**Background**

Many households can't safely reach the outside of their windows. They need a window cleaning robot with its own spray: a small machine that is placed on the pane, wets it, wipes it and finds its way over it alone. It will sell at the cheap end of the market, so cost matters greatly. We plan 100,000 a year.

**Goals**

- Clean upright, framed panes and turn back at the frame.
- Work from one side of the glass, whatever the glazing's thickness.
- Carry 30 g of water, wet the glass ahead in both directions of travel, and let the user see the level and refill without tools.
- Stay on the glass for at least 15 minutes if the mains fails. A stop command must also leave it there.
- Obey an infrared remote from either side of the pane.
- Let the user lift it with one hand, and take the cloths off for washing without tools.

**Constraints**

- At most 340 x 165 x 100 mm, measured over everything but the rope, so that it works behind blinds and bars.
- At most 1.3 kg dry, without rope and supply lead.
- Supply: our 24 V, 3.75 A adapter, with a 5.5 x 2.1 mm plug and M8 screw collar.
- It must take a 4 mm safety rope. The anchorage must bear 700 N, for a fall of 3 m into 2 m of rope.
- Use at 5 to 40 °C, with water, dirt and damp on the glass side.
- The maker is an ordinary small-appliance firm. It has toolmaking, machining, press and sheet-metal work, plastics and rubber moulding, textile work and board assembly. It can buy castings, extrusions, motors, bearings, cells and standard hardware.

---

**What the pane asks**

Filled, the robot should weigh 1.115 + 0.030 = 1.145 kg, or 11.2 N. Hanging lead and rope come on top: each 100 g adds 9% to the holding friction below, and more to the lifting; their weight must still be worked in. It must hang, move and scrub on wet glass, and then hang on without mains.

**1. Hold by suction, not magnets**

A magnet pair needs a second half behind the pane, and its pull depends on the glazing. Suction works from one side.

**2. Walk on the cleaning pads**

- A tracked body could seal more area, but it shares its force between a cloth that must slide and tracks that must grip freshly sprayed glass.
- Two round pads put all the force on cloth. One scrubs, and its drag swings the body round the other; then they change roles.
- The price is the corners: a 73 mm pad radius leaves at least 0.41 x 73 = 30 mm uncleaned on the diagonal.

**3. Pads of 146 mm, 148 mm apart**

- Each ring presses its cloth only outside 58 mm radius, so it seals on a circle of about 127 mm. At 2,800 Pa, two circles give 2 x 0.01267 m² x 2,800 = 71 N, or 35 N a pad.
- The standing pad alone may carry the weight, which needs friction of 11.2 / 35 = 0.32.
- With the body level, the scrubbing pad lifts 11.2 x 0.074 = 0.83 N m. It can give 35 x 0.0635 = 2.22 N m times the friction, so that needs 0.37.
- Pads of 120 mm would seal on about 101 mm and press with 22 N each, and the standing pad would need 0.5.

**4. One fan between the pads**

- Two fans of this size would draw 2 x 49 = 98 W, more than the adapter's 90 W. One fan sits over a duct that reaches both wheels.
- The impeller is 62 mm across and runs at 20,000 rpm. At that speed a 50 mm one would give 2,800 x (50/62)² = 1,820 Pa.
- The brushed motor is 36 mm across, rated 14.4 V and 3.4 A, and chopped from 24 V. A flat brushless motor would be lower, but it costs more and 100 mm of height allows the upright can.
- Exhaust rises round the can, cools it, and leaves by 36 slots in the grip. These open about 520 mm², against 437 mm² at the impeller's inlet.
- Impeller and shroud are glass-filled nylon, welded together and then balanced at a raised rim.

**5. A flat drive meant to hold still unpowered**

- An all-spur train of 168:1 needs three or four stages and a brake. A worm of 36:1 and a spur pair of 12:56 do it in two, with the motor lying flat beside them.
- The worm's lead angle is 4.8°, which by itself holds the pad without power only if friction in the greased teeth exceeds tan 4.8° x cos 20° = 0.08: to be tested with the fan running.
- At 5,400 rpm the pad turns at 5,400 / 168 = 32 rpm.
- The rated 1.4 N m covers friction up to 1.4 / 2.22 = 0.63. With an estimated train efficiency of 47%, the motor gives 1.4 / (168 x 0.47) = 17.7 of its 19 mN m. That is thin: scrubbing half the time eases the heat, not the torque. If the train measures under 44%, the motor must be stronger.
- At the 2.5 N m peak, the pinion's teeth carry 2.5 / 0.028 = 89 N on 6.5 mm of width; their root stress and fatigue life have still to be worked out.
- The worm is brass, its wheel and pinion acetal, and the output gear glass-filled nylon. A 623 bearing takes the worm's thrust, so the motor doesn't. A 6802 bearing carries the vacuum's load on the chassis inside the wheel seal, which runs at 44 mm radius: 0.0061 m² x 2,800 = 17 N. The rest of the 35 N acts on the cloth ring itself.
- The gear case is closed, to keep grease in and the fan's air out.

**6. Cloths that come off by hand**

The cloth stretches over a ring, which snaps to the wheel with four catches. Pointed teeth, 48 on the ring, let the wheel's 12 keys enter at any angle and carry the torque. A plate under the pad bearing keeps it seated when the ring is pulled off.

**7. Water on both long sides**

- The robot walks across its length, so each long side has a tank of about 15 ml. One always leads.
- A piezo mesh disc mists the glass through a funnel between the pads. It needs no pump. The disc sits 51 mm out from the middle and 61 mm to the side of a pad's axis, where the cloth reaches only √(73² - 61²) = 40 mm, so the mist lands 11 mm ahead of it. That wets a strip; whether the turning cloths spread it over their width has to be tried on upright glass.
- On upright glass the water lies against one wall, so a sponge wick leads it to the mesh. A groove in the filler flap lets air in.
- Tinted polycarbonate shows the level, but only in the top third of the tank, which stands clear of the shell. That part runs the tank's whole length of 34 mm, so with the robot stood on end the water's surface crosses it at every level, from full to empty. The instructions, not yet written, must show this beside the refilling.

**8. Staying up, and being caught**

- Four 14500 cells (14.8 V, 650 mAh) keep only the fan and the electronics running, at 1,800 Pa: 0.02534 x 1,800 = 45.6 N. Both pads then stand, and need friction of 11.2 / 45.6 = 0.25.
- The rope's eye is part of the chassis, 16 mm deep, with a 5.4 mm bore belled at both mouths. Plain tension is highest at its cored root, with two sides of 2.4 x 14 mm and a floor of 2 x 14 mm: 700 / 95 = 7 MPa. With bending, the eye sees an estimated 25 MPa.

**9. Boards and wires**

- The main board lies over one gear case, under a window that passes infrared. A second receiver looks through the pane between the pads.
- Keyed plugs take every lead, with 10 A types for supply and fan. No wire crosses a turning joint. A silicone hose takes the duct's vacuum to a sensor.
- Motor current shows the frame. The button or remote stops the pads and leaves the fan running.

**How 100,000 a year are made**

- Chassis, top shell, covers, fan housing, wheels, cloth rings and trim: injection-moulded ABS, mostly 2 mm thick, drafted. Only the top shell needs slides, two of them, for its finger scoops and vents.
- Window, tanks and tank bases: moulded polycarbonate; each tank is welded to its base ultrasonically.
- Gears, impeller and shroud: moulded; the worm wheel's slanted teeth are then hobbed.
- Worms: turned in one set-up, so that bore, thread and journal run true.
- Motor and bearing plates: stamped galvanised steel.
- Wheel seals, flaps and atomiser rings: moulded rubber or silicone. Duct gasket: die-cut foam. Wicks: moulded sponge. Cloths: microfibre, formed and hemmed. Boards: FR4, etched and soldered.
- Bought: motors, bearings, pins, clips, bushes, battery pack, atomisers, jack, switch, vacuum sensor and hose, rear receiver, connectors, rope, hook and screws.

**How it goes together**

1. Press bearings and gear pins into the chassis, screw on the bearing plates, and drop in the output gears.
2. Build each motor with plate, worm, bearing and clip. Seat the worm's bearing first, then tighten the plate, which floats on its screws.
3. Turn in the cluster gears, grease, and close the gear cases on their dowels.
4. Fit the rear receiver, the duct cover with its gasket, and the complete blower.
5. Fit the spray board, main board, tanks and battery; plug in the leads.
6. Fit cap, window, button, jack and switch board to the top shell, plug in its leads, and screw it on from below with six screws.
7. Fit seals and wheels, snap on the clothed rings, and knot the rope.

For service, the cloths pull off by hand; then one screw frees a wheel, and six open the shell.

**Does it meet the brief?**

| Target | Verdict |
|---|---|
| Clean upright panes | Missed in the corners, where at least 30 mm stays uncleaned; the rest to be tested: friction of 0.37 needed on wet glass |
| Turn back at the frame | To be tested |
| One side, any glazing | Met: suction needs nothing behind the pane |
| 340 x 165 x 100 mm | Met without the adapter's plug: 303 x 146 x 87.5 mm over eye, pads and cap. Plug and lead have 35 mm above the socket, to be tested |
| 1.3 kg dry | Met: 1.115 kg expected |
| 30 g of water | Not shown: two tanks of about 15 ml leave nothing in hand; measure their fill, and enlarge them if short |
| Glass wetted ahead, both directions | Missed outside a strip: the mist lands 22 mm behind the pads' front edges but 11 mm ahead of the cloth in its path. Spreading by the cloths is to be tested; wetting the full width ahead needs nozzles in front of the pads |
| Level seen | Met with the robot on end; lying flat, only the top third shows |
| Refill without tools | Met: a flap with a finger tab opens a 6 mm filler |
| 15 minutes without mains | To be tested: 0.65 / 1.85 A gives 21 minutes when new; an aged pack at 5 °C must still give 0.46 Ah, or be larger |
| Stop leaves it on the glass | To be tested: the fan runs on, and friction of 11.2 / 71 = 0.16 is needed |
| Remote from both sides | To be tested through glazing |
| One-hand lift | Missed on the glass: no command yet stops the fan, so the hand pulls against 71 N; a separate "off" is needed. Off the glass, to be tested: the grip's scoops are 11 mm high, and their brow gives fingertips only about 3 mm of hold; deepen them if they slip |
| Cloths off without tools | Met; about 50 N expected, less if peeled |
| 24 V, 3.75 A adapter and plug | Plug met; current to be tested: 2.1 + 1.5 + 0.12 = 3.72 A against a frame; if it measures over 3.75 A, the pads' 1.5 A limit must come down |
| 4 mm rope | Met: 5.4 mm bore |
| 700 N at the anchorage | To be tested |
| 5 to 40 °C, damp | To be tested |
| 100,000 a year | Not shown: the processes suit it, but cycle times and numbers of tools must be worked out |
| Low cost | Not costed; parts, tools and labour must be priced before release |

Still open are the brushes' life, a pad motor near its rating, only 0.03 A in hand on the adapter, and a question for you: may a low water level show only with the robot on end?

Round pads can't reach into the corners, and nobody should lean out to wipe those: will your customers accept at least 30 mm left uncleaned in each?

design.py (build123d, millimetres) builds the pieces and their assembly, and ends with product, the parts list, where each made piece names the folder of its shop programs. Part 1 of 3:

FILE: design.py
"""Twin-pad window cleaning robot with two spray modules. The glass is z = 0; the rope end is -x, the window end +x."""

import functools
import math

from build123d import *


# ---- Plan and levels
PAD_X = 74                      # each pad's axis from the middle
RIM_R, WAIST_R = 71, 440        # the shell's rim: an arc round each pad, and a hollow arc on each side
WALL, DRAFT, PIN_DRAFT = 2, 1, 0.6
UNDER_Z = 16                    # underside of the chassis
FLOOR_Z = UNDER_Z + WALL
SEAM_Z = 35.5                   # black base meets white shell
HALF_TURNS = (0, 180)           # drives, tanks and screws repeat half a turn round the fan

# ---- Top shell
SKIRT = [(RIM_R, SEAM_Z), (69.6, 48), (67.3, 49.5)]       # radius about a pad, height: skirt and ledge
SKIRT_IN = [(69.2, SEAM_Z), (67.9, 46.8), (65.5, 48.2)]
LEDGE_Z = SKIRT[-1][1]
CHAMFER = [(65, -4.6), (44, 7.6)]                       # radius about a pad, height over the deck
CHAMFER_IN = [(63.3, -5.9), (44, 5.3)]
DECK = (68, 850, 450)                                   # crown: top, radius along, radius across
GRIP = (84, 355, 125)
GRIP_END, GRIP_SIDE, GRIP_FOOT = 122, 62, 44           # where its four arms have sunk under the deck
CRESCENT_ROUND, RECESS_ROUND, LEDGE_ROUND, SHOULDER_ROUND, ROOT_ROUND = 1.2, 2.5, 1.5, 1.5, 1.5
CRESCENT_Y, CRESCENT_Z, CRESCENT_R, CRESCENT_SLOPE = 39, 66, 290, 0.63
RECESS = [(63, -15.5), (150, -62), (150, 62), (63, 15.5)]
RECESS_Z, RECESS_SLOPE, RECESS_CORNER = 65, 0.38, 7
SCOOP_HALF, SCOOP_Y, SCOOP_R = 48, 28, 230              # finger scoop: half length, back wall and its radius
SCOOP_TOP, SCOOP_ARCH, SCOOP_ROUND = 78.3, 235, 3.5
VENTS, VENT_PITCH, VENT_W = 18, 4.9, 2
CAP_R, CAP_Z, CAP_T, CAP_BLEND = 16, 85, 2.3, 2.5
TRIM_R, TRIM_W = 14, 1
WINDOW = (69, 14.5, 104, 24, 110)                       # inner x and half width, outer x and half width, tip of the arc
WINDOW_X, WINDOW_T, WINDOW_LEDGE = 90, 2.2, 2.5
BUTTON_X, BUTTON_R, BUTTON_TOP, BUTTON_TRAVEL = -89.5, 5.5, 66.6, 0.3
BEZEL_R, BEZEL_Z, BEZEL_NECK_R, BEZEL_FOOT = 8.5, 61.6, 7, 58.8
BUTTON_PLAY, BUTTON_FLANGE = 0.4, 1.2                   # the play keeps the mouldings' scatter from holding the switch down
BUTTON_FOOT = BEZEL_FOOT - BUTTON_PLAY - BUTTON_FLANGE
JACK_X, JACK_D = -118, 8
TOWERS = [(132, 0), (113, 44.5), (19, -54)]               # shell screws, from below
TOWER_Z, TOWER_R, TOWER_BORE = 44, 4.8, 3.1

# ---- Screws for plastics, ISO 7049
SCREW, SMALL_SCREW = (2.9, 9.5, 5.5, 2.4), (2.2, 6.5, 4.2, 1.8)      # thread, length, head across, head high
PILOT_R, CLEAR_R, BOSS_R = 1.15, 1.6, 3
SMALL_PILOT_R, SMALL_CLEAR_R, SMALL_BOSS_R = 0.85, 1.2, 2.3

# ---- Chassis
BASE = [(68.6, UNDER_Z), (70.3, SEAM_Z)]
BASE_IN = [(66.4, FLOOR_Z), (67.8, SEAM_Z + 2)]
TONGUE = [(69, SEAM_Z), (68.8, SEAM_Z + 2)]
EYE_X, EYE_R, EYE_BORE, EYE_T, EYE_MOUTH = -149, 7.2, 2.7, 16, 1.2   # the rope's eye: about 25 MPa at 700 N
DUCT_HALF, DUCT_END_R, DUCT_CORNER = 27.5, 34, 4        # the suction duct lies between the gear cases, and each end is an arc about a pad
DUCT_Z = 28.1
GASKET_T, GASKET_W, GASKET_SQUEEZED, GASKET_EAR_R, STOP_R = 1, 3.2, 0.6, 5.8, 2.4
COVER_Z = DUCT_Z + GASKET_SQUEEZED
COVER_TOP = COVER_Z + WALL
COVER_SCREWS = [(30, 30.7), (30, -30.7)]
PORT_R0, PORT_R1, PORT_HALF, PORT_Z = 28, 42.3, 23, 18.5        # the air's way from each wheel, under the gear case's wall and up into the duct

# ---- Pad drive: worm 1 : 36, spur 12 : 56, 168 : 1 in all, in a closed case with 2 g of PTFE grease for plastics
# Greased, the train is 47% efficient: 1.4 N m at 32 rpm takes 18 of the motor's 19 mN m. One pad scrubs at a time, so each motor works half the time
SPUR_M, PINION_TEETH, GEAR_TEETH, SHIFT = 1, 12, 56, 0.3
WORM_M, WORM_WHEEL_TEETH, WORM_PITCH_R = 0.8, 36, 4.8
BACKLASH, PRESSURE_ANGLE = 0.2, 20
WORM_THINNED = 0.06                                     # with the wheel's 0.1 the backlash is 0.16, of which damp, warmth and the centres' scatter take 0.1
HELIX = math.degrees(math.asin(WORM_M / (2 * WORM_PITCH_R)))       # the worm's lead angle, and the slant of its wheel's teeth
WHEEL_M = WORM_M / math.cos(math.radians(HELIX))
WORM_LEAD, WORM_WHEEL_R = math.pi * WHEEL_M, WHEEL_M * WORM_WHEEL_TEETH / 2
WORM_R, WORM_ROOT_R = WORM_PITCH_R + WORM_M, WORM_PITCH_R - 1.25 * WORM_M
WORM_LENGTH, WORM_HUB, WORM_HUB_R, WORM_NECK, WORM_NECK_R, WORM_TAIL = 12, 5, 3.5, 4, 2.2, 2
WORM_BORE, WORM_BORE_DEPTH = 2.28, 8.5
WORM_BEARING = (3, 10, 4)                               # 623-ZZ: bore, outside, width; it takes the worm's thrust both ways, and its side load
MOTOR_Y, MOTOR_Z, MOTOR_FACE_X = -46.5, 33, 76
PAD_MOTOR = (27.7, 38, 10, 2.3, 14)                     # size 385: can across, long, pilot, shaft, shaft long
MOTOR_R, MOTOR_BACK_X = PAD_MOTOR[0] / 2, MOTOR_FACE_X - PAD_MOTOR[1]
CRADLE_X, HOOD_X, HOOD_GAP, MOTOR_TAG_R, MOTOR_HOLE_R = 46, 60.5, 1.2, 9.5, 8
PLATE_T, PLATE_HALF, PLATE_TOP, PLATE_SCREW = 1.2, 11.5, 7.3, (2.5, 4, 5, 2.1)
FOOT_Z, FOOT_LONG, FOOT_HOLE_X, FOOT_HOLE_Y = 23.2, 11.5, 7.8, 7.5         # the motor plate's foot: its underside, and sizes from the motor's face and axis
FOOT_SCREWS = [(MOTOR_FACE_X + FOOT_HOLE_X, MOTOR_Y + y) for y in (-FOOT_HOLE_Y, FOOT_HOLE_Y)]
CLUSTER_Y = MOTOR_Y + WORM_PITCH_R + WORM_WHEEL_R
CLUSTER_X = PAD_X + math.sqrt((SPUR_M * (PINION_TEETH + GEAR_TEETH) / 2) ** 2 - CLUSTER_Y ** 2)
SEAT_X = CLUSTER_X + WORM_LENGTH / 2 + WORM_NECK        # where the worm's bearing begins
PINION_Z, WORM_WHEEL_Z, WORM_WHEEL_TOP, CLUSTER_TOP, END_PLAY = 20.9, 28.9, 36, 36.3, 0.2
PIN_D, PIN_LENGTH, PIN_Z = 3, 24, 17
GEAR_Z, GEAR_TOP, JOURNAL_TOP = 21.2, 27.7, 36.4
BEARING = (15, 24, 5)                                   # 6802-2RS: bore, outside, width
BUSH = (15.1, 17, 3)                                    # plain bush for a 15 mm journal: bore, outside, width
JOURNAL_R = (BUSH[0] - 0.25) / 2                        # with room for the bush to close in its press fit and for the nylon to swell
BUSH_STOP_R, BUSH_STOP_GAP = 8.1, 0.4                   # a shoulder under the journal keeps the bush in its seat
BEARING_TOP, INNER_RING_R = UNDER_Z + BEARING[2], 8.8
SQUARE, SQUARE_Z = 9, 10.3
KEEPER = [(20, 30, 3), (14.6, 90, 8)]                   # bearing plate: radius, angle and rounding of two corners in each third
KEEPER_T, KEEPER_BORE_R, KEEPER_SCREW_R = 0.8, 10.4, 15.8
MOTOR_WIRE = 1.2

# ---- Gear case: its lower half is part of the chassis, and it parts at the worm's axis; the motor lies outside it, in the air of the shell
CASE_Z, CASE_WALL, HUMP_Z = MOTOR_Z, 1.7, 42.2
CASE_TOP, CASE_END_X = CASE_Z + WALL, MOTOR_FACE_X + 0.5
GEAR_ROOM_R, WHEEL_ROOM_R = 29.6, 16.1
WORM_ROOM = [(CASE_END_X + CASE_WALL, MOTOR_Y - 12.4, 0), (88.3, MOTOR_Y - 12.4, 0), (89.5, MOTOR_Y - 6.4, 0), (SEAT_X - 1.3, MOTOR_Y - 6.4, 0),
             (SEAT_X - 1.3, CLUSTER_Y - 3, 0), (CASE_END_X + CASE_WALL, CLUSTER_Y + 3, 0)]
PEDESTAL_HALF, PEDESTAL_END_X = 6.8, SEAT_X + 8.4
CASE_SCREWS = [(113.4, -35.4), (96, -57.5), (101.8, 19.4), (54.5, 27.5), (54.5, -27.5)]
DOWELS, DOWEL_R, DOWEL_H, EAR_R = [(113.3, -22.5), (93.2, 27.4)], 1.5, 5.5, 3.4      # the first in a round hole, the second in a slot

# ---- Wheel, cloth ring and cloth
CLOTH_T, CLOTH_R, RING_R = 4, 69, 70.4                  # the cloth is 2% under its ring's size, and grips it
LAND_R, RELIEF = 58, 1.2                                # the ring presses the cloth only outside this radius, and so seals on a circle of 127 mm
LAND_TOP, RING_Z, RING_TOP = CLOTH_T + WALL, CLOTH_T + RELIEF, 7
WHEEL_R, WHEEL_TOP, WHEEL_SCREW_Z, SPIGOT_R, SEAL_R = 45.7, 12.5, 7.8, 36.5, 35.7
AIR_HOLES, AIR_CIRCLE_R, AIR_HOLE_R = 6, 24, 7.5
CATCHES, CATCH_W, BARB, BARB_ANGLE = 4, 9, 0.5, 55
TEETH, TOOTH_R, TOOTH_TOP, TOOTH_POINT, KEYS, KEY_W, KEY_PLAY = 48, 41, 10.2, 50, 12, 1.2, 0.15     # pointed teeth in the ring, and the wheel's pointed keys between them
RING_RIBS, BEAD_Z, HEM_R, HEM_Z = 24, 8, 55, 10.3
CLOTH_INSIDE = [(0, CLOTH_T), (CLOTH_R, CLOTH_T, 0.6), (CLOTH_R, BEAD_Z - 0.15, 0.6), (HEM_R, HEM_Z, CLOTH_T + 0.5)]

# ---- Fan: 62 mm at 20,000 rpm gives 2,800 Pa and 70 N on the glass; on the battery a steady 16,000 rpm, 1,800 Pa and 45 N
IMPELLER_R, INLET_R, BLADES, BLADE_H, BLADE_T = 31, 12, 9, 6, 1.2
SHROUD_Z, SHROUD_T, BLADE_SUNK = COVER_TOP + 0.8, 1.5, 0.4
WELD_TRAVEL, SHEAR = 0.4, 0.15                          # welded parts are drawn as they stand before the weld, which closes them by this much
TRIM_LAND = (2.5, 0.7)                                  # width and height of the rim that is trimmed to balance the impeller
BACKPLATE_Z = SHROUD_Z + SHROUD_T + BLADE_H
IMPELLER_TOP = BACKPLATE_Z + 1.5
FAN_SEAT_Z = 45.7
FAN_MOTOR = (35.8, 31, 13, 3.17, 14.5)
FAN_FLAT, FAN_SCREW_R, FAN_TAG_R = 1.25, 12.5, 13
FAN_SCREW = (3, 6, 5.6, 2.4)
CLIP, CLIP_END = (2.3, 6, 0.6), 1.8                     # DIN 6799: groove, outside, thickness; the shaft beyond the impeller
NOSE_Z, LEAD_IN = FAN_SEAT_Z - FAN_MOTOR[4] + CLIP_END, 0.5
HOUSING_R, HOUSING_TOP, COLLAR_R, COLLAR_TOP, VANE_TOP = 38.7, 52, 25, 61, 53
FAN_EAR_R, FAN_EAR_ANGLES = 43.5, (25, 155, 205, 335)

TANK_X0, TANK_X1, TANK_FRONT_R, TANK_BACK_Y, TANK_BELLY_Y = -30, 3.5, 66.8, -45.5, -40.7
TANK_Z, TANK_SHOULDER_Z, TANK_TOP, TANK_WALL = 28, 56, 63.3, 1.5
TANK_BROW_Y, TANK_TOP_TILT, TANK_FRONT_TILT = -56, 15, 61       # the top falls to the brow, and the front from there
FLAP_T, FLAP_RIM, TAB_X, TAB_R = 1.2, 1.2, -5.5, 6
FILLER, FILLER_R, TETHER, TETHER_R = (-7, -51.2), 3, (-23, -51.2), 1.5
BREATHER_W, BREATHER_DEPTH, BREATHER_END_Y = 1, 0.5, -58                    # the groove in the filler flap that lets air into the tank
NOZZLE, DISC_R, DISC_T, POCKET_R, POCKET_H = (-13, -50.7), 8, 0.8, 9.1, 4   # under the waist, between the pads
TANK_BASE_Z = TANK_Z - TANK_WALL
NOZZLE_Z = TANK_BASE_Z - POCKET_H
WICK_T, WICK_TIP_R, FEED_R = 3, 3.5, 5.5
NOTCH_HALF, NOTCH_DEPTH, NOZZLE_WIRE, NOZZLE_WIRE_PITCH = 2.2, 3, 0.8, 1.8      # where the atomiser's wires leave its funnel
TANK_SCREWS = [(8.5, -52), (-34.5, -57)]
TANK_GAP = 0.3                                          # to the chassis's wall
TANK_EAR_R, TANK_EAR_ROOT, EAR_RIB = 4.6, 2, (1.2, 3, 10)       # the rib under each ear: thick, deep, and its reach from the screw

# ---- Battery and boards
PACK, PACK_AT, PACK_CORNER = (56, 29, 29), (-69.5, -47.2, 19), 7.2     # 52 of cells, tabs and sleeve, and 4 for the protection board at their end
PACK_TOP, PACK_PAD = PACK_AT[2] + PACK[2], (24, 12, 1.5)
PACK_SCREWS, PACK_EAR_Z = [(PACK_AT[0] + side * (PACK[0] / 2 + 5.7), -48) for side in (-1, 1)], 38
BOARD_T = 1.6
MAIN_BOARD = [(40, -30, 2), (126, -30, 10), (126, 22, 6), (110, 38, 6), (40, 38, 2)]
MAIN_Z, MAIN_SCREWS = 43.5, [(60, -21), (60, 21), (88, 21), (107.5, -6)]
MAIN_TOP, SENSOR_AT = MAIN_Z + BOARD_T, (45, 24)
RECEIVER_AT, RECEIVER = (0, 35.5), (7, 6, 3.9)          # the second infrared receiver looks through the pane, between the pads; TSOP48 body: long, wide, thick
LENS_R, LENS_H, LEG_PITCH, LEG_LONG, LEG_Z = 2.5, 1.7, 2.54, 4, 2.6
SPRAY_BOARD = [(46, 42, 2), (96, 42, 2), (96, 60, 2), (46, 60, 2)]
SPRAY_Z, SPRAY_SCREWS = 24.5, [(49.5, 56.5), (92.5, 45.5)]
SWITCH_BOARD = [(BUTTON_X - 7, -16, 2), (BUTTON_X + 10, -16, 2), (BUTTON_X + 10, 16, 2), (BUTTON_X - 7, 16, 2)]
SWITCH_Z, SWITCH_H, SWITCH_SCREWS = 52.5, 5, [(BUTTON_X, -12.5), (BUTTON_X, 12.5)]      # z: the board's top
SWITCH_PADS, SWITCH_PAD_PITCH = (BUTTON_X + 7, 0), 3.7
VH, XH, PH = (3.96, 3.9, 8.5, 10.9, 16.5), (2.5, 4.9, 5.75, 7, 9.8), (2, 3.9, 4.5, 6, 8)     # JST series: pitch, length over the pins, width, height, mated height
SOCKETS = {     # series, ways, x, y, turn, the board's top
    "supply": (VH, 2, 45.8, 11.5, 90, MAIN_TOP), "battery": (XH, 3, 44.5, -17, 90, MAIN_TOP), "fan": (VH, 2, 45.8, -1, 90, MAIN_TOP),
    "motor A": (PH, 2, 65, 34, 0, MAIN_TOP), "motor B": (PH, 2, 75.5, 34, 0, MAIN_TOP), "button": (PH, 2, 55, 34, 0, MAIN_TOP),
    "spray": (PH, 4, 86, 34, 0, MAIN_TOP), "receiver": (PH, 3, 111, 25, 0, MAIN_TOP), "spray in": (PH, 4, 72, 56, 0, SPRAY_Z + BOARD_T),
    "nozzle A": (PH, 2, 51.5, 46, 0, SPRAY_Z + BOARD_T), "nozzle B": (PH, 2, 58.5, 56, 0, SPRAY_Z + BOARD_T)}

# ---- Safety rope and snap hook
ROPE_D = 4
HANK_AT, HANK_TURN, HANK_LENGTH, HANK_R = (-238, -12, 19), 92, 112, 16.5
HOOK_AT, HOOK_TURN, HOOK_TILT = (-171, -75), -86, 8
HOOK_ROD, HOOK_SPAN, HOOK_SMALL_R, HOOK_LARGE_R = 5, 29, 6, 10          # DIN 5299 C, 5 x 50

UP = (Align.CENTER, Align.CENTER, Align.MIN)


# ================ Sketches and features that many pieces share

def slope(degrees):
    return math.tan(math.radians(degrees))


def both(points):
    """The points, and the same again half a turn round the fan."""
    return [*points, *((-p[0], -p[1], *p[2:]) for p in points)]


def polar(r, degrees):
    return r * math.cos(math.radians(degrees)), r * math.sin(math.radians(degrees))


def outline(corners, grow=0.0, z=0.0):
    """A face at height z from corners (x, y, radius) that run anticlockwise, with every side moved out by grow."""
    points, turns = [Vector(c[0], c[1], z) for c in corners], []
    for k, corner in enumerate(corners):
        a, b = (points[k] - points[k - 1]).normalized(), (points[(k + 1) % len(points)] - points[k]).normalized()
        left, half = math.copysign(1, a.cross(b).Z), math.radians(a.get_angle(b)) / 2
        out = (a - b).normalized() * left
        tip, r = points[k] + out * (grow / math.cos(half)), corner[2] and max(corner[2] + left * grow, 0.3)
        turns.append((tip - a * (r * math.tan(half)), tip - out * (left * r * (1 / math.cos(half) - 1)), tip + b * (r * math.tan(half))))
    edges = []
    for turn, after in zip(turns, turns[1:] + turns[:1]):
        if (turn[0] - turn[2]).length > 1e-6:
            edges.append(Edge.make_three_point_arc(*turn))
        edges.append(Edge.make_line(turn[2], after[0]))
    return Face(Wire(edges))


def oblong(x0, x1, y0, y1, r=0.0):
    return [(x0, y0, r), (x1, y0, r), (x1, y1, r), (x0, y1, r)]


def drafted(corners, z0, z1, grow=0.0, draft=DRAFT):
    """The outline from its root at z0 to z1, narrowing by the draft; a negative draft widens it."""
    return Solid.make_loft([outline(corners, grow, z0).outer_wire(), outline(corners, grow - abs(z1 - z0) * slope(draft), z1).outer_wire()], ruled=True)


def profile(*corners):
    """A half section to revolve about z, from corners (r, z) or (r, z, radius) that run anticlockwise."""
    return Plane.XZ * outline([(*c, 0)[:3] for c in corners])


def rod(r, z0, z1, draft=0.0):
    """A round body from z0 to z1 with radius r at z1, thicker at its root z0 by the draft."""
    root = r + abs(z1 - z0) * slope(draft)
    plane = Plane((0, 0, z0), x_dir=(1, 0, 0), z_dir=(0, 0, z1 - z0))
    return Solid.make_cone(root, r, abs(z1 - z0), plane) if draft else Solid.make_cylinder(r, abs(z1 - z0), plane)


def boss(z0, z1, r=BOSS_R, pilot=PILOT_R, floor=None):
    """A screw boss from its root z0 to z1, cored down to its floor, with a lead-in."""
    way = math.copysign(1, z1 - z0)
    return rod(r, z0, z1, 0.75).cut(pilot_hole(z0 if floor is None else floor, z1, pilot, way, PIN_DRAFT))


def pilot_hole(floor, mouth, r, way=1, draft=0.0):
    """A cored hole of radius r under its lead-in, narrowing toward its floor by the draft."""
    return rod(r, floor, mouth, -draft).fuse(rod(r, mouth, mouth - 0.4 * way, 40))


def peanut(r, height):
    """The plan at radius r about the pads; height is a level, or gives one for each x and y."""
    reach = RIM_R + WAIST_R
    centre_y = math.sqrt(reach ** 2 - PAD_X ** 2)
    x, y, waist = PAD_X * (1 - r / reach), centre_y * r / reach, centre_y - reach + r
    plan = both([(x, -y), (PAD_X + r, 0), (x, y), (0, waist)])
    points = [(*p, height(*p) if callable(height) else height) for p in plan]
    return Wire([Edge.make_three_point_arc(points[k], points[k + 1], points[(k + 2) % 8]) for k in range(0, 8, 2)])


def peanut_loft(rows):
    return Solid.make_loft([peanut(*row) for row in rows], ruled=True)


def sector(r0, r1, half, z0, z1, draft=DRAFT):
    """A piece of a ring about the window end's pad, on the side of the fan and half wide; it narrows from z0 to z1."""
    ring = rod(r1 - abs(z1 - z0) * slope(draft), z0, z1, draft).cut(rod(r0 + abs(z1 - z0) * slope(draft), z0, z1, -draft))
    return Pos(PAD_X, 0) * (ring & drafted(oblong(-r1 - 1, 0, -half, half), z0, z1, draft=draft))


def gear_outline(module, teeth, shift=0.0, z=0.0, thinned=BACKLASH / 2):
    """Involute teeth, one of them on +x."""
    alpha, pitch = math.radians(PRESSURE_ANGLE), module * teeth / 2
    base, tip, root = pitch * math.cos(alpha), pitch + module * (1 + shift), pitch - module * (1.25 - shift)
    involute = lambda r: math.tan(a := math.acos(min(base / r, 1))) - a
    half = lambda r: math.degrees((module * (math.pi / 2 + 2 * shift * math.tan(alpha)) - thinned) / (2 * pitch) + involute(pitch) - involute(r))
    start = max(base, root + 0.2 * module)
    radii, foot = [start + (tip - start) * k / 4 for k in range(5)], half(start) + math.degrees(0.12 * module / root)
    at, step, edges = lambda r, a: (*polar(r, a), z), 360 / teeth, []
    for a in (k * step for k in range(teeth)):
        edges += [Edge.make_line(at(root, a - foot), at(start, a - half(start))), Edge.make_spline([at(r, a - half(r)) for r in radii]),
                  Edge.make_line(at(tip, a - half(tip)), at(tip, a + half(tip))), Edge.make_spline([at(r, a + half(r)) for r in radii[::-1]]),
                  Edge.make_line(at(start, a + half(start)), at(root, a + foot)), Edge.make_line(at(root, a + foot), at(root, a + step - foot))]
    return Face(Wire(edges))


# ================ Top shell and what it carries

def crown_z(crown, x, y):
    top, along, across = crown
    return top - x * x / (2 * along) - y * y / (2 * across)


def under(crown, sink=0.0):
    """All that lies under a crowned surface."""
    top, along, across = crown
    x, y, bow = 160, 85, (1, -1, 1)
    net = [[(i * x, j * y, top - sink - bow[i + 1] * x * x / (2 * along) - bow[j + 1] * y * y / (2 * across)) for j in (-1, 0, 1)] for i in (-1, 0, 1)]
    return Solid.extrude(Face.make_bezier_surface(net), (0, 0, -80))


def on_deck(x):
    """A frame on the deck's middle line, square to the deck."""
    return Pos(x, 0, crown_z(DECK, x, 0)) * Rot(0, math.degrees(math.atan(x / DECK[1])), 0)


def scoop_back(sink=0.0):
    """All that lies outside the back wall of the near finger scoop."""
    return Pos(0, -SCOOP_Y - SCOOP_R, 50) * Rot(0, 0, -90) * Solid.make_cone(SCOOP_R + sink - 0.6, SCOOP_R + sink + 0.6, 45)


def scoop_arch(sink=0.0):
    """The way into the near finger scoop: an arch that opens toward the slide."""
    def mouth(y, grow):
        half, top = SCOOP_HALF + grow, SCOOP_TOP - sink + grow / 3
        spring = top - half ** 2 / (2 * SCOOP_ARCH)
        arch = Face(Wire([Edge.make_three_point_arc((half, y, spring), (0, y, top), (-half, y, spring)), *Wire.make_polygon([(-half, y, spring), (-half, y, 55), (half, y, 55), (half, y, spring)], close=False).edges()]))
        return arch.fillet_2d(SCOOP_ROUND, arch.vertices().sort_by(Axis.Z)[-2:]).outer_wire()
    return Solid.make_loft([mouth(-20, -0.6), mouth(-60, 2.4)], ruled=True)


@functools.cache
def skin(sink=0.0):
    """The shell as one solid: outside at sink 0, and the room inside it at sink = WALL."""
    mix = lambda outer, inner: [tuple(a + (b - a) * sink / WALL for a, b in zip(*pair)) for pair in zip(outer, inner)]
    skirt = mix(SKIRT, SKIRT_IN)
    chamfer_rows = [(r, lambda x, y, lift=lift: crown_z(DECK, x, y) + lift) for r, lift in mix(CHAMFER, CHAMFER_IN)]
    foot = CRESCENT_R + sink * math.hypot(1, CRESCENT_SLOPE) + (GRIP_FOOT - 1 - CRESCENT_Z) * CRESCENT_SLOPE
    crescent = Pos(0, -CRESCENT_Y - CRESCENT_R, GRIP_FOOT - 1) * Rot(0, 0, -90) * Solid.make_cone(foot, foot + 50 * CRESCENT_SLOPE, 50)
    recess = drafted([(*c, RECESS_CORNER * (c[0] < PAD_X)) for c in RECESS], 52, 90, sink * 1.07 + (52 - RECESS_Z) * RECESS_SLOPE, -math.degrees(math.atan(RECESS_SLOPE)))
    reach = drafted(oblong(-SCOOP_HALF - sink, SCOOP_HALF + sink, -70, -10), 52, 92, draft=-DRAFT) if sink else scoop_arch()
    with BuildPart() as grip:
        add(under(GRIP, sink * 1.05))
        add(drafted(oblong(-GRIP_END, GRIP_END, -GRIP_SIDE, GRIP_SIDE), GRIP_FOOT, 90, draft=0), mode=Mode.INTERSECT)
        add([Rot(0, 0, turn) * cut for turn in HALF_TURNS for cut in (crescent, recess)], mode=Mode.SUBTRACT)
        if not sink:
            brows = lambda x0, x1: [e for e in grip.edges() if abs((p := e @ 0.5).Z - crown_z(GRIP, p.X, p.Y)) < 0.01 and x0 <= abs(p.X) < x1 and abs(p.Y) < GRIP_SIDE - 1]
            fillet(brows(1, GRIP_END - 1), RECESS_ROUND)
            fillet(brows(0, 1), CRESCENT_ROUND)
        add([Rot(0, 0, turn) * (scoop_back(sink) & reach) for turn in HALF_TURNS], mode=Mode.SUBTRACT)
    with BuildPart() as sides:
        add(peanut_loft([*([(skirt[0][0] + 0.05, SEAM_Z - 1)] if sink else skirt[:1]), *skirt[1:], *chamfer_rows, (40, 95)]))
        if not sink:
            round_at = lambda height: [e for e in sides.edges() if all(abs((p := e @ t).Z - height(p.X, p.Y)) < 0.3 for t in (0, 0.5, 1))]
            fillet(round_at(chamfer_rows[0][1]), SHOULDER_ROUND)
            fillet(round_at(lambda x, y: SKIRT[1][1]), LEDGE_ROUND)
    with BuildPart() as body:
        add(under(DECK, sink))
        add(grip.part)
        add(sides.part, mode=Mode.INTERSECT)
        # raised ring under the cap
        revolve(profile((0, 76), (CAP_R + 4.5 - sink, 76), (CAP_R + 1.6 - sink, CAP_Z + 1.5 - 1.7 * sink, 1), (0, CAP_Z + 1.5 - 1.7 * sink)), Axis.Z)
        if not sink:
            fillet([e for e in body.edges() if math.hypot((p := e @ 0.5).X, p.Y) < CAP_R + 5 and abs(p.Z - crown_z(GRIP, p.X, p.Y)) < 0.01], CAP_BLEND)
            # where the grip's walls meet the deck, inside the chamfer
            at_root = lambda p: abs(p.Z - crown_z(DECK, p.X, p.Y)) < 0.02
            fillet([e for e in body.edges() if all(at_root(e @ t) for t in (0, 0.3, 0.5, 1)) and math.hypot(max(abs((p := e @ 0.5).X) - PAD_X, 0), p.Y) < 50.5], ROOT_ROUND)
    return body.part


def window_outline(grow=0.0):
    x0, half0, x1, half1, tip = WINDOW
    with BuildSketch() as plan:
        with BuildLine():
            Polyline((x1, half1), (x0, half0), (x0, -half0), (x1, -half1))
            ThreePointArc((x1, -half1), (tip, 0), (x1, half1))
        make_face()
        if grow:
            offset(amount=grow, kind=Kind.INTERSECTION)
        fillet(plan.vertices(), 1.5)
    return plan.sketch.face()


def window_prism(grow, sink):
    """The window's plan, upright, over a flat seat that lies sink under the deck."""
    return Solid.extrude(Pos(0, 0, 50) * window_outline(grow), (0, 0, 17)).split(Plane(on_deck(WINDOW_X)).offset(-sink), Keep.TOP)


def tank_plan(back_y):
    """The near tank from above; its front follows the waist."""
    reach = RIM_R + WAIST_R
    front = lambda x: math.sqrt((reach - TANK_FRONT_R) ** 2 - x * x) - math.sqrt(reach ** 2 - PAD_X ** 2)
    return [(TANK_X0, front(TANK_X0) + 0.2, 1.2), (TANK_X1, front(TANK_X1) + 0.2, 1.2), (TANK_X1, back_y, 4.5), (TANK_X0, back_y, 4.5)]


@functools.cache
def vent_blades():
    """The slots of the near scoop."""
    blades = []
    for x in ((k - (VENTS - 1) / 2) * VENT_PITCH for k in range(VENTS)):
        y = -SCOOP_Y - x * x / (2 * SCOOP_R)
        low, high = crown_z(DECK, x, y) + 2.2, SCOOP_TOP - x * x / (2 * SCOOP_ARCH) - 0.6
        blades.append(Solid.extrude(Plane.XZ.offset(2.5 - y) * outline(oblong(x - VENT_W / 2, x + VENT_W / 2, low, high, VENT_W / 2 - 0.2)), (0, 5.5, 0)))
    return blades


@functools.cache
def shell_openings():
    """Tank notches, the seats of cap, window and bezel, and the holes for button and jack."""
    plan = tank_plan(TANK_BACK_Y)
    mouth = oblong(TANK_X0, TANK_X1, -72, -54)
    notch = drafted(plan, 44, 68, 0.1, -0.6).fuse(drafted(mouth, LEDGE_Z + 0.2, 68, 0.2, -0.6))
    return [*(Rot(0, 0, turn) * notch for turn in HALF_TURNS), rod(CAP_R + 0.15, CAP_Z, CAP_Z + 3),
            window_prism(0.15, WINDOW_T).fuse(window_prism(-WINDOW_LEDGE, WINDOW_T + 2.5)),
            Pos(BUTTON_X, 0) * rod(BEZEL_R + 0.15, BEZEL_Z, BEZEL_Z + 4).fuse(rod(BEZEL_NECK_R + 0.1, BEZEL_FOOT, BEZEL_Z)),
            Pos(JACK_X, 0) * rod(JACK_D / 2 + 0.25, 56.5, 62)]


@functools.cache
def shell_bosses():
    """What hangs inside the shell: screw bosses, and the pads under window and bezel"""
    hanging = [Pos(*at) * boss(66, TOWER_Z) for at in both(TOWERS)]
    hanging += [Pos(*at) * boss(64, SWITCH_Z, SMALL_BOSS_R, SMALL_PILOT_R) for at in SWITCH_SCREWS]
    hanging += [window_prism(1.8, WINDOW_T + 1.3), Pos(BUTTON_X, 0) * rod(BEZEL_R + 1.2, 64, BEZEL_Z - 1.8, 2)]
    return hanging


def make_top_shell():
    with BuildPart() as room:
        add(skin(WALL))
        add(shell_bosses(), mode=Mode.SUBTRACT)
    with BuildPart() as shell:
        add(skin())
        add(room.part, mode=Mode.SUBTRACT)
        add(shell_openings(), mode=Mode.SUBTRACT)
        add([Rot(0, 0, turn) * blade for turn in HALF_TURNS for blade in vent_blades()], mode=Mode.SUBTRACT)
    return shell.part


def make_cap():
    with BuildPart() as cap:
        revolve(profile((0, 0), (CAP_R, 0), (CAP_R - 0.1, CAP_T, 0.5), (0, CAP_T)), Axis.Z)
        with BuildSketch(Plane.XY.offset(CAP_T)):
            Circle(TRIM_R + TRIM_W + 0.1)
            Circle(TRIM_R - 0.1, mode=Mode.SUBTRACT)
        extrude(amount=-TRIM_W, mode=Mode.SUBTRACT)
    return cap.part


def make_cap_ring():
    with BuildPart() as ring:
        revolve(profile((TRIM_R, 0), (TRIM_R + TRIM_W, 0), (TRIM_R + TRIM_W, TRIM_W + 0.2, 0.3), (TRIM_R, TRIM_W + 0.2, 0.3)), Axis.Z)
    return ring.part


def make_window():
    with BuildPart() as window:
        add(window_prism(0, WINDOW_T))
        add(under(DECK), mode=Mode.INTERSECT)
    return window.part


def make_bezel():
    bore = BUTTON_R + 0.2
    with BuildPart() as bezel:
        revolve(profile((bore, BEZEL_FOOT), (BEZEL_NECK_R - 0.3, BEZEL_FOOT), (BEZEL_NECK_R, BEZEL_FOOT + 0.4), (BEZEL_NECK_R, BEZEL_Z), (BEZEL_R, BEZEL_Z),
                        (BEZEL_R - 0.05, BEZEL_Z + 2.4), (bore + 0.8, BUTTON_TOP - 1.2), (bore + 0.1, BUTTON_TOP - 1.2)), Axis.Z)
    return bezel.part


def make_button():
    foot, flange, stem = BUTTON_FOOT, BUTTON_FOOT + BUTTON_FLANGE, SWITCH_Z + SWITCH_H
    with BuildPart() as button:
        revolve(profile((0, stem), (1.3, stem), (1.45, BUTTON_TOP - 1.8), (BUTTON_R - 1.5, BUTTON_TOP - 1.8), (BUTTON_R - 1.3, foot), (BEZEL_NECK_R - 0.3, foot),
                        (BEZEL_NECK_R - 0.3, flange), (BUTTON_R, flange), (BUTTON_R - 0.1, BUTTON_TOP - 0.2, 0.8), (0, BUTTON_TOP)), Axis.Z)
    return button.part


# ================ Chassis, duct and fan

def along_motor(r, x0, x1):
    """A round body on the axis of the window end's pad motor."""
    return Pos(0, MOTOR_Y, MOTOR_Z) * Rot(0, 90, 0) * rod(r, x0, x1)


def rib(x0, x1, y0, y1, z0, z1):
    """An upright rib of that size at its tip z1."""
    return drafted(oblong(x0, x1, y0, y1), z0, z1, abs(z1 - z0) * slope(0.75), 0.75)


def keeper_screws(x=PAD_X):
    return [(x + u, v) for u, v in (polar(KEEPER_SCREW_R, KEEPER[0][1] + turn) for turn in (0, 120, 240))]


def tower_bores():
    """Hollows under the chassis: for the shell's screws, the bearings with their plates' screws, the air ports, and under the worms' pedestals and the battery's posts."""
    bores = [Pos(*at) * rod(TOWER_BORE, UNDER_Z, TOWER_Z - WALL, 0.75) for at in both(TOWERS)]
    seat = Solid.revolve(profile((0, UNDER_Z), (BEARING[1] / 2 + 0.5, UNDER_Z), (BEARING[1] / 2 - 0.03, UNDER_Z + 0.5), (BEARING[1] / 2 - 0.03, BEARING_TOP), (0, BEARING_TOP)), 360, Axis.Z)
    bores += [Pos(x, 0) * seat for x in (-PAD_X, PAD_X)]
    bores += [Pos(*at) * pilot_hole(BEARING_TOP + 1.8, UNDER_Z, SMALL_PILOT_R, -1, PIN_DRAFT) for at in both(keeper_screws())]
    pocket = drafted(oblong(SEAT_X + 0.4, PEDESTAL_END_X - CASE_WALL, MOTOR_Y - 5, MOTOR_Y + 5, 1.5), UNDER_Z, MOTOR_Z - WORM_BEARING[1] / 2 - CASE_WALL)
    bores += [Rot(0, 0, turn) * hollow for turn in HALF_TURNS for hollow in (pocket, sector(PORT_R0, PORT_R1, PORT_HALF, UNDER_Z, PORT_Z))]
    return bores + [Pos(*at) * rod(1.5, UNDER_Z, PACK_EAR_Z - 11, 0.75) for at in PACK_SCREWS]


def duct_outline(grow, z):
    """The middle line of the duct's wall, moved out by grow."""
    corner = Vector(PAD_X - math.sqrt((DUCT_END_R + DUCT_CORNER) ** 2 - (DUCT_HALF - DUCT_CORNER) ** 2), DUCT_HALF - DUCT_CORNER)
    r = DUCT_CORNER + grow
    bend = [corner + (Vector(PAD_X, 0) - corner).normalized() * r, corner + Vector(r, 0), corner + Vector(0, r)]
    end = [*((p.X, -p.Y, z) for p in bend[::-1]), (PAD_X - DUCT_END_R + grow, 0, z), *((p.X, p.Y, z) for p in bend)]
    points = both(end)
    edges = [Edge.make_three_point_arc(*points[k:k + 3]) for k in (0, 2, 4, 7, 9, 11)]
    return Wire([*edges[:3], Edge.make_line(points[6], points[7]), *edges[3:], Edge.make_line(points[13], points[0])])


def duct_body(at_floor, at_top):
    return Solid.make_loft([duct_outline(at_floor, FLOOR_Z), duct_outline(at_top, DUCT_Z)], ruled=True)


def case_body(grow, draft):
    """The lower half of the window end's gear case: its room, moved out by grow at the parting."""
    rooms = [Pos(*at) * rod(r + grow, FLOOR_Z, CASE_Z, draft) for at, r in (((PAD_X, 0), GEAR_ROOM_R), ((CLUSTER_X, CLUSTER_Y), WHEEL_ROOM_R))]
    return drafted(WORM_ROOM, CASE_Z, FLOOR_Z, grow, -draft).fuse(*rooms)


def pedestal_plan():
    return oblong(SEAT_X - WALL, PEDESTAL_END_X, MOTOR_Y - PEDESTAL_HALF, MOTOR_Y + PEDESTAL_HALF, 2)


def worm_seat():
    """For the worm's bearing, between two shoulders that touch its outer ring alone; the clip turns behind the second."""
    _, outside, width = WORM_BEARING
    return along_motor(outside / 2, SEAT_X, SEAT_X + width).fuse(along_motor(outside / 2 - 0.9, SEAT_X - WALL - 1, SEAT_X + width + WORM_TAIL + 0.7))


def plate_gap(z):
    """The opening in the gear case's end that the motor plate fills, from the parting to z."""
    return drafted(oblong(MOTOR_FACE_X - 1, CASE_END_X + CASE_WALL + 1, MOTOR_Y - PLATE_HALF - 0.25, MOTOR_Y + PLATE_HALF + 0.25), CASE_Z, z, draft=0.75)


def gear_case():
    """What stands on the floor for the window end's drive."""
    with BuildPart() as case:
        add(case_body(CASE_WALL, 0.75))
        add(drafted(pedestal_plan(), CASE_Z, FLOOR_Z, draft=-0.75))
        with Locations(*CASE_SCREWS):
            add(rod(BOSS_R, FLOOR_Z, CASE_Z, 0.75))
        with Locations(CASE_SCREWS[1]):      # a web ties the one beside the worm to the wall
            add(rib(-1.8, 1.8, 0, BOSS_R + 1, FLOOR_Z, CASE_Z))
        with Locations(*DOWELS):
            add(rod(DOWEL_R + 0.6, FLOOR_Z, CASE_Z, 0.75))
            add(Solid.revolve(profile((0, CASE_Z), (DOWEL_R, CASE_Z), (DOWEL_R - 0.02, CASE_TOP), (DOWEL_R - 0.1, CASE_Z + DOWEL_H - 1.5), (DOWEL_R - 0.8, CASE_Z + DOWEL_H), (0, CASE_Z + DOWEL_H)), 360, Axis.Z))
        add([case_body(0, -0.75), worm_seat(), plate_gap(FOOT_Z)], mode=Mode.SUBTRACT)
        with Locations(*CASE_SCREWS):
            add(pilot_hole(FLOOR_Z, CASE_Z, PILOT_R, draft=PIN_DRAFT), mode=Mode.SUBTRACT)
        # bosses for the motor plate's foot, tied to the sill; bosses for the bearing, its plate's screws and the gear pin
        add([rib(CASE_END_X + 1, x, y - 0.6, y + 0.6, FLOOR_Z, FOOT_Z) for x, y in FOOT_SCREWS])
        with Locations(*FOOT_SCREWS):
            add(rod(SMALL_BOSS_R, FLOOR_Z, FOOT_Z, 0.75))
        add([Pos(PAD_X, 0) * rod(BEARING[1] / 2 + WALL, FLOOR_Z, BEARING_TOP + 1.8, DRAFT), Pos(CLUSTER_X, CLUSTER_Y) * rod(3.4, FLOOR_Z, PINION_Z - END_PLAY, DRAFT)])
        with Locations(*keeper_screws()):
            add(rod(SMALL_BOSS_R, FLOOR_Z, BEARING_TOP + 1.8, DRAFT))
        # roof of the air port; a rib that catches the motor's tail in a fall
        add(sector(PORT_R0 - CASE_WALL, DUCT_END_R, PORT_HALF + CASE_WALL, FLOOR_Z, PORT_Z + CASE_WALL))
        add(rib(CRADLE_X - 0.7, CRADLE_X + 0.7, MOTOR_Y - 11, MOTOR_Y + 11, FLOOR_Z, FOOT_Z).cut(along_motor(MOTOR_R + 0.15, MOTOR_BACK_X, MOTOR_FACE_X)))
    return case.part


def eye_bore():
    """Belled at both mouths, for the rope."""
    low, lip = SEAM_Z - EYE_T, EYE_BORE + EYE_MOUTH
    return Pos(EYE_X, 0) * Solid.revolve(profile((0, low), (lip + 0.2, low), (EYE_BORE + 0.2, low + EYE_MOUTH, 2), (EYE_BORE, SEAM_Z - EYE_MOUTH - 1), (EYE_BORE + 0.02, SEAM_Z - EYE_MOUTH, 2), (lip, SEAM_Z), (0, SEAM_Z)), 360, Axis.Z)


def eye_hollow():
    """Cores out the eye's root from inside the tray, under the shell's rim."""
    return drafted(oblong(EYE_X + EYE_BORE + 2.6, -PAD_X - 64, -4.8, 4.8, 1.5), TONGUE[1][1], SEAM_Z - EYE_T + WALL)


def mist_funnel():
    return rod(DISC_R - 1.4, UNDER_Z, NOZZLE_Z, 3)


def receiver_hole():
    """For the rear receiver's lens, flared toward the glass."""
    return Pos(*RECEIVER_AT) * rod(LENS_R + 0.1, UNDER_Z, FLOOR_Z, 25)


def receiver_pocket():
    """Three low walls round the rear receiver, open toward its legs."""
    long, wide, _ = RECEIVER
    seat = oblong(-long / 2, long / 2, -wide / 2, wide / 2)
    room = oblong(-long / 2, long, -wide / 2, wide / 2)
    walls = drafted(seat, FLOOR_Z, FLOOR_Z + 3, 1.4).cut(drafted(room, FLOOR_Z, FLOOR_Z + 3, 0.1, -DRAFT), drafted(room, FLOOR_Z + 2.5, FLOOR_Z + 3, 0.1, -30))
    return Pos(*RECEIVER_AT) * walls


def make_chassis():
    with BuildPart() as chassis:
        add(peanut_loft(BASE))
        fillet(chassis.edges().group_by(Axis.Z)[0], 2.5)
        add(peanut_loft(TONGUE))
        with BuildPart(mode=Mode.SUBTRACT) as tray:
            add(peanut_loft(BASE_IN))
            fillet(tray.edges().group_by(Axis.Z)[0], 0.8)
        # the waist's wall is eased inside, where the tanks' straight fronts stand
        add([Rot(0, 0, turn) * drafted(tank_plan(TANK_BELLY_Y), TANK_BASE_Z - 0.5, SEAM_Z, 0.2 + TANK_GAP, -DRAFT) for turn in HALF_TURNS], mode=Mode.SUBTRACT)
        # eye for the safety rope, tied back to the nearest tower by two ribs
        add(drafted([(-PAD_X - 68.2, -EYE_R, 0), (-PAD_X - 68.2, EYE_R, 0), (EYE_X - EYE_R, EYE_R, EYE_R - 0.5), (EYE_X - EYE_R, -EYE_R, EYE_R - 0.5)], SEAM_Z, SEAM_Z - EYE_T))
        add([eye_bore(), eye_hollow()], mode=Mode.SUBTRACT)
        with Locations(*(Pos(-PAD_X - 68, 5.8 * side) * Rot(0, 0, -12 * side) for side in (-1, 1))):
            add(rib(0, 10, -0.8, 0.8, FLOOR_Z, SEAM_Z - 0.5))
        # wall of the suction duct
        with BuildPart():
            add(duct_body(1.05, 0.87))
            add(duct_body(-1.05, -0.87), mode=Mode.SUBTRACT)
        with Locations(*both(COVER_SCREWS)):
            add(rod(BOSS_R + 0.4, FLOOR_Z, DUCT_Z, DRAFT).fuse(rod(STOP_R, DUCT_Z, COVER_Z)))
        case = gear_case()
        add([Rot(0, 0, turn) * case for turn in HALF_TURNS])
        with Locations(*both(TOWERS)):
            add(rod(TOWER_R, FLOOR_Z, TOWER_Z, 0.75))
        # mist funnels and posts for the tanks; cradle and posts for the battery; posts for the spray board
        with Locations(*both([NOZZLE])):
            add(rod(DISC_R + 0.6, FLOOR_Z, NOZZLE_Z, DRAFT))
        add([Pos(*at) * boss(FLOOR_Z, TANK_BASE_Z, floor=FLOOR_Z - 0.2) for at in both(TANK_SCREWS)])
        add([Pos(*at) * boss(FLOOR_Z, SPRAY_Z, SMALL_BOSS_R, SMALL_PILOT_R) for at in SPRAY_SCREWS])
        add([Pos(*at) * boss(FLOOR_Z, PACK_EAR_Z, floor=PACK_EAR_Z - 9.5) for at in PACK_SCREWS])
        pack = Pos(*PACK_AT) * make_battery()
        add([rib(PACK_AT[0] + x - 0.7, PACK_AT[0] + x + 0.7, PACK_AT[1] - 13.5, PACK_AT[1] + 13.5, FLOOR_Z, PACK_AT[2] + 4).cut(pack) for x in (-16, 16)])
        add(receiver_pocket())
        # holes
        add([*tower_bores(), receiver_hole()], mode=Mode.SUBTRACT)
        with Locations(*both(TOWERS)):
            add(rod(CLEAR_R, TOWER_Z - WALL, TOWER_Z), mode=Mode.SUBTRACT)
        with Locations(*both(COVER_SCREWS)):
            add(pilot_hole(FLOOR_Z, COVER_Z, PILOT_R, draft=PIN_DRAFT), mode=Mode.SUBTRACT)
        with Locations(*both([(CLUSTER_X, CLUSTER_Y)])):
            add(pilot_hole(PIN_Z, PINION_Z - END_PLAY, PIN_D / 2 - 0.02), mode=Mode.SUBTRACT)
        with Locations((-PAD_X, 0), (PAD_X, 0)):
            add(rod(BEARING[1] / 2 - 1.5, BEARING_TOP, BEARING_TOP + 2), mode=Mode.SUBTRACT)
        with Locations(*both(FOOT_SCREWS)):
            add(pilot_hole(FLOOR_Z - 0.7, FOOT_Z, SMALL_PILOT_R, draft=PIN_DRAFT), mode=Mode.SUBTRACT)
        with Locations(*both([NOZZLE])):
            add(mist_funnel(), mode=Mode.SUBTRACT)
            add(drafted(oblong(4, 11, -NOTCH_HALF, NOTCH_HALF), NOZZLE_Z - NOTCH_DEPTH, NOZZLE_Z, draft=-DRAFT), mode=Mode.SUBTRACT)
    return chassis.part


def make_duct_gasket():
    with BuildPart() as gasket:
        with BuildSketch():
            add(Face(duct_outline(GASKET_W / 2, 0)))
            add(Face(duct_outline(-GASKET_W / 2, 0)), mode=Mode.SUBTRACT)
            with Locations(*both(COVER_SCREWS)):
                Circle(GASKET_EAR_R)
                Circle(STOP_R + 0.2, mode=Mode.SUBTRACT)
        extrude(amount=GASKET_T)
    return gasket.part


def humps(sink):
    """On the gear cover: the motor's hood, and the housings of worm, bearing, worm wheel and bush. At sink = CASE_WALL, the room under them."""
    wall, past = CASE_WALL - sink, 3 * (sink > 0)
    with BuildPart() as hump:
        add(along_motor(MOTOR_R + HOOD_GAP + wall, HOOD_X - 5, CASE_END_X + 5))
        add(drafted(oblong(HOOD_X - past, CASE_END_X + wall, -70, -20), CASE_Z, 52, draft=0.75), mode=Mode.INTERSECT)
        add(drafted(WORM_ROOM, CASE_Z, HUMP_Z - sink, wall))
        add(Pos(CLUSTER_X, CLUSTER_Y) * rod(WHEEL_ROOM_R - 0.15 + wall, CASE_Z, HUMP_Z - sink, DRAFT))
        add(Pos(PAD_X, 0) * rod(BUSH[1] / 2 - 0.03 + wall, CASE_Z, CASE_Z + BUSH[2] + wall, 0.6 * (wall > 0)))
        add(Pos(PAD_X, 0) * rod(BUSH[0] / 2 + 0.2 + wall, CASE_Z, JOURNAL_TOP + 0.6 + wall, 0.6))
        if sink == CASE_WALL:
            add(worm_seat())
        else:
            add(along_motor(PEDESTAL_HALF - sink, SEAT_X - WALL - 1, PEDESTAL_END_X + 1) & drafted(pedestal_plan(), CASE_Z, HUMP_Z, 0.2 - sink, 2))
        if sink:
            add(plate_gap(MOTOR_Z + PLATE_TOP + 0.2))
    return hump.part


def make_gear_cover():
    """Two dowels place it before the gear pin and the journal enter; all that it locates lies within 46 mm of the first."""
    with BuildPart() as room:
        add(humps(CASE_WALL))
        add(Pos(PAD_X, 0) * rod(BUSH[1] / 2 - 0.1, CASE_Z, CASE_Z + 0.4, 45))
        add(Pos(CLUSTER_X, CLUSTER_Y) * rod(3.2, HUMP_Z, CLUSTER_TOP + END_PLAY, DRAFT), mode=Mode.SUBTRACT)
    with BuildPart() as cover:
        with BuildSketch(Plane.XY.offset(CASE_Z)):
            with Locations((PAD_X, 0)):
                Circle(GEAR_ROOM_R + CASE_WALL)
            with Locations((CLUSTER_X, CLUSTER_Y)):
                Circle(WHEEL_ROOM_R + CASE_WALL + 0.3)
            add(outline(WORM_ROOM, CASE_WALL + 0.2))
            add(outline(pedestal_plan(), 0.4))
            add(outline(oblong(HOOD_X + 0.4, CASE_END_X + 1, MOTOR_Y + MOTOR_R, -20)))
            with Locations(*CASE_SCREWS, *DOWELS):
                Circle(EAR_R)
            with Locations(MAIN_SCREWS[-1]):
                Circle(EAR_R + 2.5)
        extrude(amount=WALL)
        # grid of ribs over the output gear, and posts for the main board
        add([rib(PAD_X - 22, PAD_X + 22, y - 0.55, y + 0.55, CASE_TOP, CASE_TOP + 1.5) for y in (-13, 0, 13)])
        add([rib(PAD_X + x - 0.55, PAD_X + x + 0.55, -19, 19, CASE_TOP, CASE_TOP + 1.5) for x in (-14, 0, 14)])
        add([Pos(*at) * boss(CASE_TOP, MAIN_Z) for at in MAIN_SCREWS])
        add(humps(0))
        add(room.part, mode=Mode.SUBTRACT)
        add(Pos(CLUSTER_X, CLUSTER_Y) * pilot_hole(PIN_Z + PIN_LENGTH + 0.2, CLUSTER_TOP + END_PLAY, PIN_D / 2 + 0.07, -1, PIN_DRAFT), mode=Mode.SUBTRACT)
        with BuildSketch(Plane.XY.offset(CASE_Z)):
            with Locations(*CASE_SCREWS):
                Circle(CLEAR_R)
            with Locations(DOWELS[0]):
                Circle(DOWEL_R + 0.03)
            with Locations(DOWELS[1]):
                SlotCenterToCenter(0.6, 2 * DOWEL_R + 0.06, rotation=math.degrees(math.atan2(DOWELS[1][1] - DOWELS[0][1], DOWELS[1][0] - DOWELS[0][0])))
        extrude(amount=WALL, mode=Mode.SUBTRACT)
    return cover.part

def make_duct_cover():
    with BuildPart() as cover:
        with BuildSketch(Plane.XY.offset(COVER_Z)):
            add(Face(duct_outline(GASKET_W / 2, 0)))
            with Locations(*both(COVER_SCREWS)):
                Circle(GASKET_EAR_R)
            Circle(HOUSING_R + 0.4)
        extrude(amount=WALL)
        # spigot and screw bosses for the fan housing, nipple for the pressure tube
        revolve(profile((HOUSING_R - 3.5, COVER_TOP), (HOUSING_R - WALL - 0.15, COVER_TOP), (HOUSING_R - WALL - 0.15, COVER_TOP + 1), (HOUSING_R - WALL - 0.5, COVER_TOP + 1.5), (HOUSING_R - 3.4, COVER_TOP + 1.5)), Axis.Z)
        with Locations(*(polar(FAN_EAR_R, a) for a in FAN_EAR_ANGLES)):
            add(rod(BOSS_R, COVER_Z, COVER_TOP - 10, DRAFT))
            add(pilot_hole(COVER_TOP - 8.5, COVER_TOP, PILOT_R, draft=PIN_DRAFT), mode=Mode.SUBTRACT)
        with Locations(SENSOR_AT):
            add(rod(1.55, COVER_TOP, COVER_TOP + 4, DRAFT))
            add(rod(0.6, COVER_Z, COVER_TOP + 4), mode=Mode.SUBTRACT)
        # fan inlet and screw holes
        add(rod(INLET_R + 1.65, COVER_Z, COVER_TOP), mode=Mode.SUBTRACT)
        with Locations(*both(COVER_SCREWS)):
            add(rod(CLEAR_R, COVER_Z, COVER_TOP), mode=Mode.SUBTRACT)
    return cover.part


def make_fan_housing():
    inner, cup = HOUSING_R - WALL, FAN_MOTOR[0] / 2 + 0.15
    with BuildPart() as housing:
        # dome and collar; the air leaves between collar and motor
        revolve(profile((inner, COVER_TOP), (HOUSING_R, COVER_TOP), (HOUSING_R - 0.6, HOUSING_TOP - 1.5, 7), (COLLAR_R + 1.9, HOUSING_TOP, 1), (COLLAR_R + 1.7, COLLAR_TOP),
                        (COLLAR_R + 0.2, COLLAR_TOP), (COLLAR_R, VANE_TOP), (COLLAR_R + 0.1, HOUSING_TOP - WALL + 0.2), (inner - 0.6, HOUSING_TOP - 1.3 - WALL, 5)), Axis.Z)
        # the motor's seat, on six vanes
        revolve(profile((FAN_MOTOR[2] / 2 + 0.05, FAN_SEAT_Z - WALL), (cup + 1.6, FAN_SEAT_Z - WALL), (cup + 1.8, VANE_TOP), (cup + 0.15, VANE_TOP), (cup, FAN_SEAT_Z), (FAN_MOTOR[2] / 2 + 0.05, FAN_SEAT_Z)), Axis.Z)
        with PolarLocations(0, 6, 30):
            add(drafted(oblong(cup + 0.6, COLLAR_R + 1.2, -0.9, 0.9), VANE_TOP, FAN_SEAT_Z))
        with PolarLocations(0, 2):
            add(drafted(oblong(COLLAR_R - 2, COLLAR_R + 4, -5, 5), COLLAR_TOP - 4, COLLAR_TOP, draft=-10), mode=Mode.SUBTRACT)
        with BuildSketch(Plane.XY.offset(COVER_TOP)):
            for angle in FAN_EAR_ANGLES:
                with Locations(Rot(0, 0, angle) * Pos(FAN_EAR_R - 4, 0)):
                    SlotCenterToCenter(8, 7.4)
            Circle(inner + 1, mode=Mode.SUBTRACT)
        extrude(amount=WALL)
        with Locations(*((*polar(FAN_EAR_R, a), COVER_TOP + WALL) for a in FAN_EAR_ANGLES), (FAN_SCREW_R, 0, FAN_SEAT_Z), (-FAN_SCREW_R, 0, FAN_SEAT_Z)):
            Hole(CLEAR_R, WALL)
    return housing.part


def blade_plan(grow, z):
    """One backward-curved blade."""
    spine = [polar(INLET_R + 1, 0), polar(22, -32), polar(IMPELLER_R - 1.4, -56)]
    with BuildSketch(Plane.XY.offset(z)) as blade:
        SlotArc(Edge.make_three_point_arc(*spine), BLADE_T + 2 * grow)
    return blade.sketch.face()


def flat_shaft(d, z0, z1):
    """The fan shaft's section, with its flat."""
    return rod(d / 2, z0, z1).split(Plane.YZ.offset(FAN_FLAT + (d - FAN_MOTOR[3]) / 2), Keep.BOTTOM)


def make_impeller():
    """Once the shroud is welded on, it is balanced on a mandrel to grade G6.3, by milling the raised rim of its back plate"""
    tip, nose, land_r, land_top = SHROUD_Z + SHROUD_T - BLADE_SUNK, NOSE_Z, IMPELLER_R - TRIM_LAND[0], IMPELLER_TOP + TRIM_LAND[1]
    with BuildPart() as impeller:
        revolve(profile((0, nose), (3, nose), (3.7, BACKPLATE_Z, 1), (IMPELLER_R, BACKPLATE_Z), (IMPELLER_R, land_top), (land_r, land_top), (land_r - 0.3, IMPELLER_TOP), (0, IMPELLER_TOP)), Axis.Z)
        with PolarLocations(0, BLADES):
            add(Solid.make_loft([blade_plan(0.1, BACKPLATE_Z).outer_wire(), blade_plan(0, tip).outer_wire()], ruled=True))
        add(flat_shaft(FAN_MOTOR[3] - 0.03, nose, IMPELLER_TOP), mode=Mode.SUBTRACT)      # pressed on as far as the flat's end, and held there by the clip
        add(rod(FAN_MOTOR[3] / 2 + 0.05, IMPELLER_TOP, IMPELLER_TOP - LEAD_IN, 40), mode=Mode.SUBTRACT)
    return impeller.part


def make_impeller_shroud():
    top = SHROUD_Z + SHROUD_T
    with BuildPart() as shroud:
        revolve(profile((INLET_R - 0.2, COVER_Z + 0.2), (INLET_R + 1.1, COVER_Z + 0.2), (INLET_R + 1.2, SHROUD_Z), (IMPELLER_R, SHROUD_Z), (IMPELLER_R, top), (INLET_R - 0.1, top)), Axis.Z)
        with PolarLocations(0, BLADES):     # shear joints: a groove locates each blade on a step, under which it is 0.3 narrower than the blade
            add(Solid.extrude(blade_plan(0.03, top - BLADE_SUNK), (0, 0, 1)), mode=Mode.SUBTRACT)
            add(Solid.extrude(blade_plan(-SHEAR, top - BLADE_SUNK - WELD_TRAVEL - 0.1), (0, 0, 1)), mode=Mode.SUBTRACT)
    return shroud.part


def battery_room():
    x, y, half = PACK_AT[0], PACK_AT[1], PACK[0] / 2 + 0.4
    return drafted(oblong(x - half, x + half, y - 12, y + PACK[2] / 2 + 0.4), PACK_EAR_Z, PACK_TOP)


def make_battery_cover():
    x, y, half = PACK_AT[0], PACK_AT[1], PACK[0] / 2 + 0.4
    with BuildPart() as cover:
        add(drafted(oblong(x - half - 1.6, x + half + 1.6, y - 9.5, y + PACK[2] / 2 + 2, 1), PACK_EAR_Z, PACK_TOP + 1.6))
        fillet(cover.edges().group_by(Axis.Z)[-1], 0.7)
        with BuildSketch(Plane.XY.offset(PACK_EAR_Z)):
            with Locations((x, PACK_SCREWS[0][1])):
                SlotCenterToCenter(PACK_SCREWS[1][0] - PACK_SCREWS[0][0], 7.4)
        extrude(amount=WALL)
        add(battery_room(), mode=Mode.SUBTRACT)
        with Locations(*((*at, PACK_EAR_Z + WALL) for at in PACK_SCREWS)):
            Hole(CLEAR_R, WALL)
    return cover.part
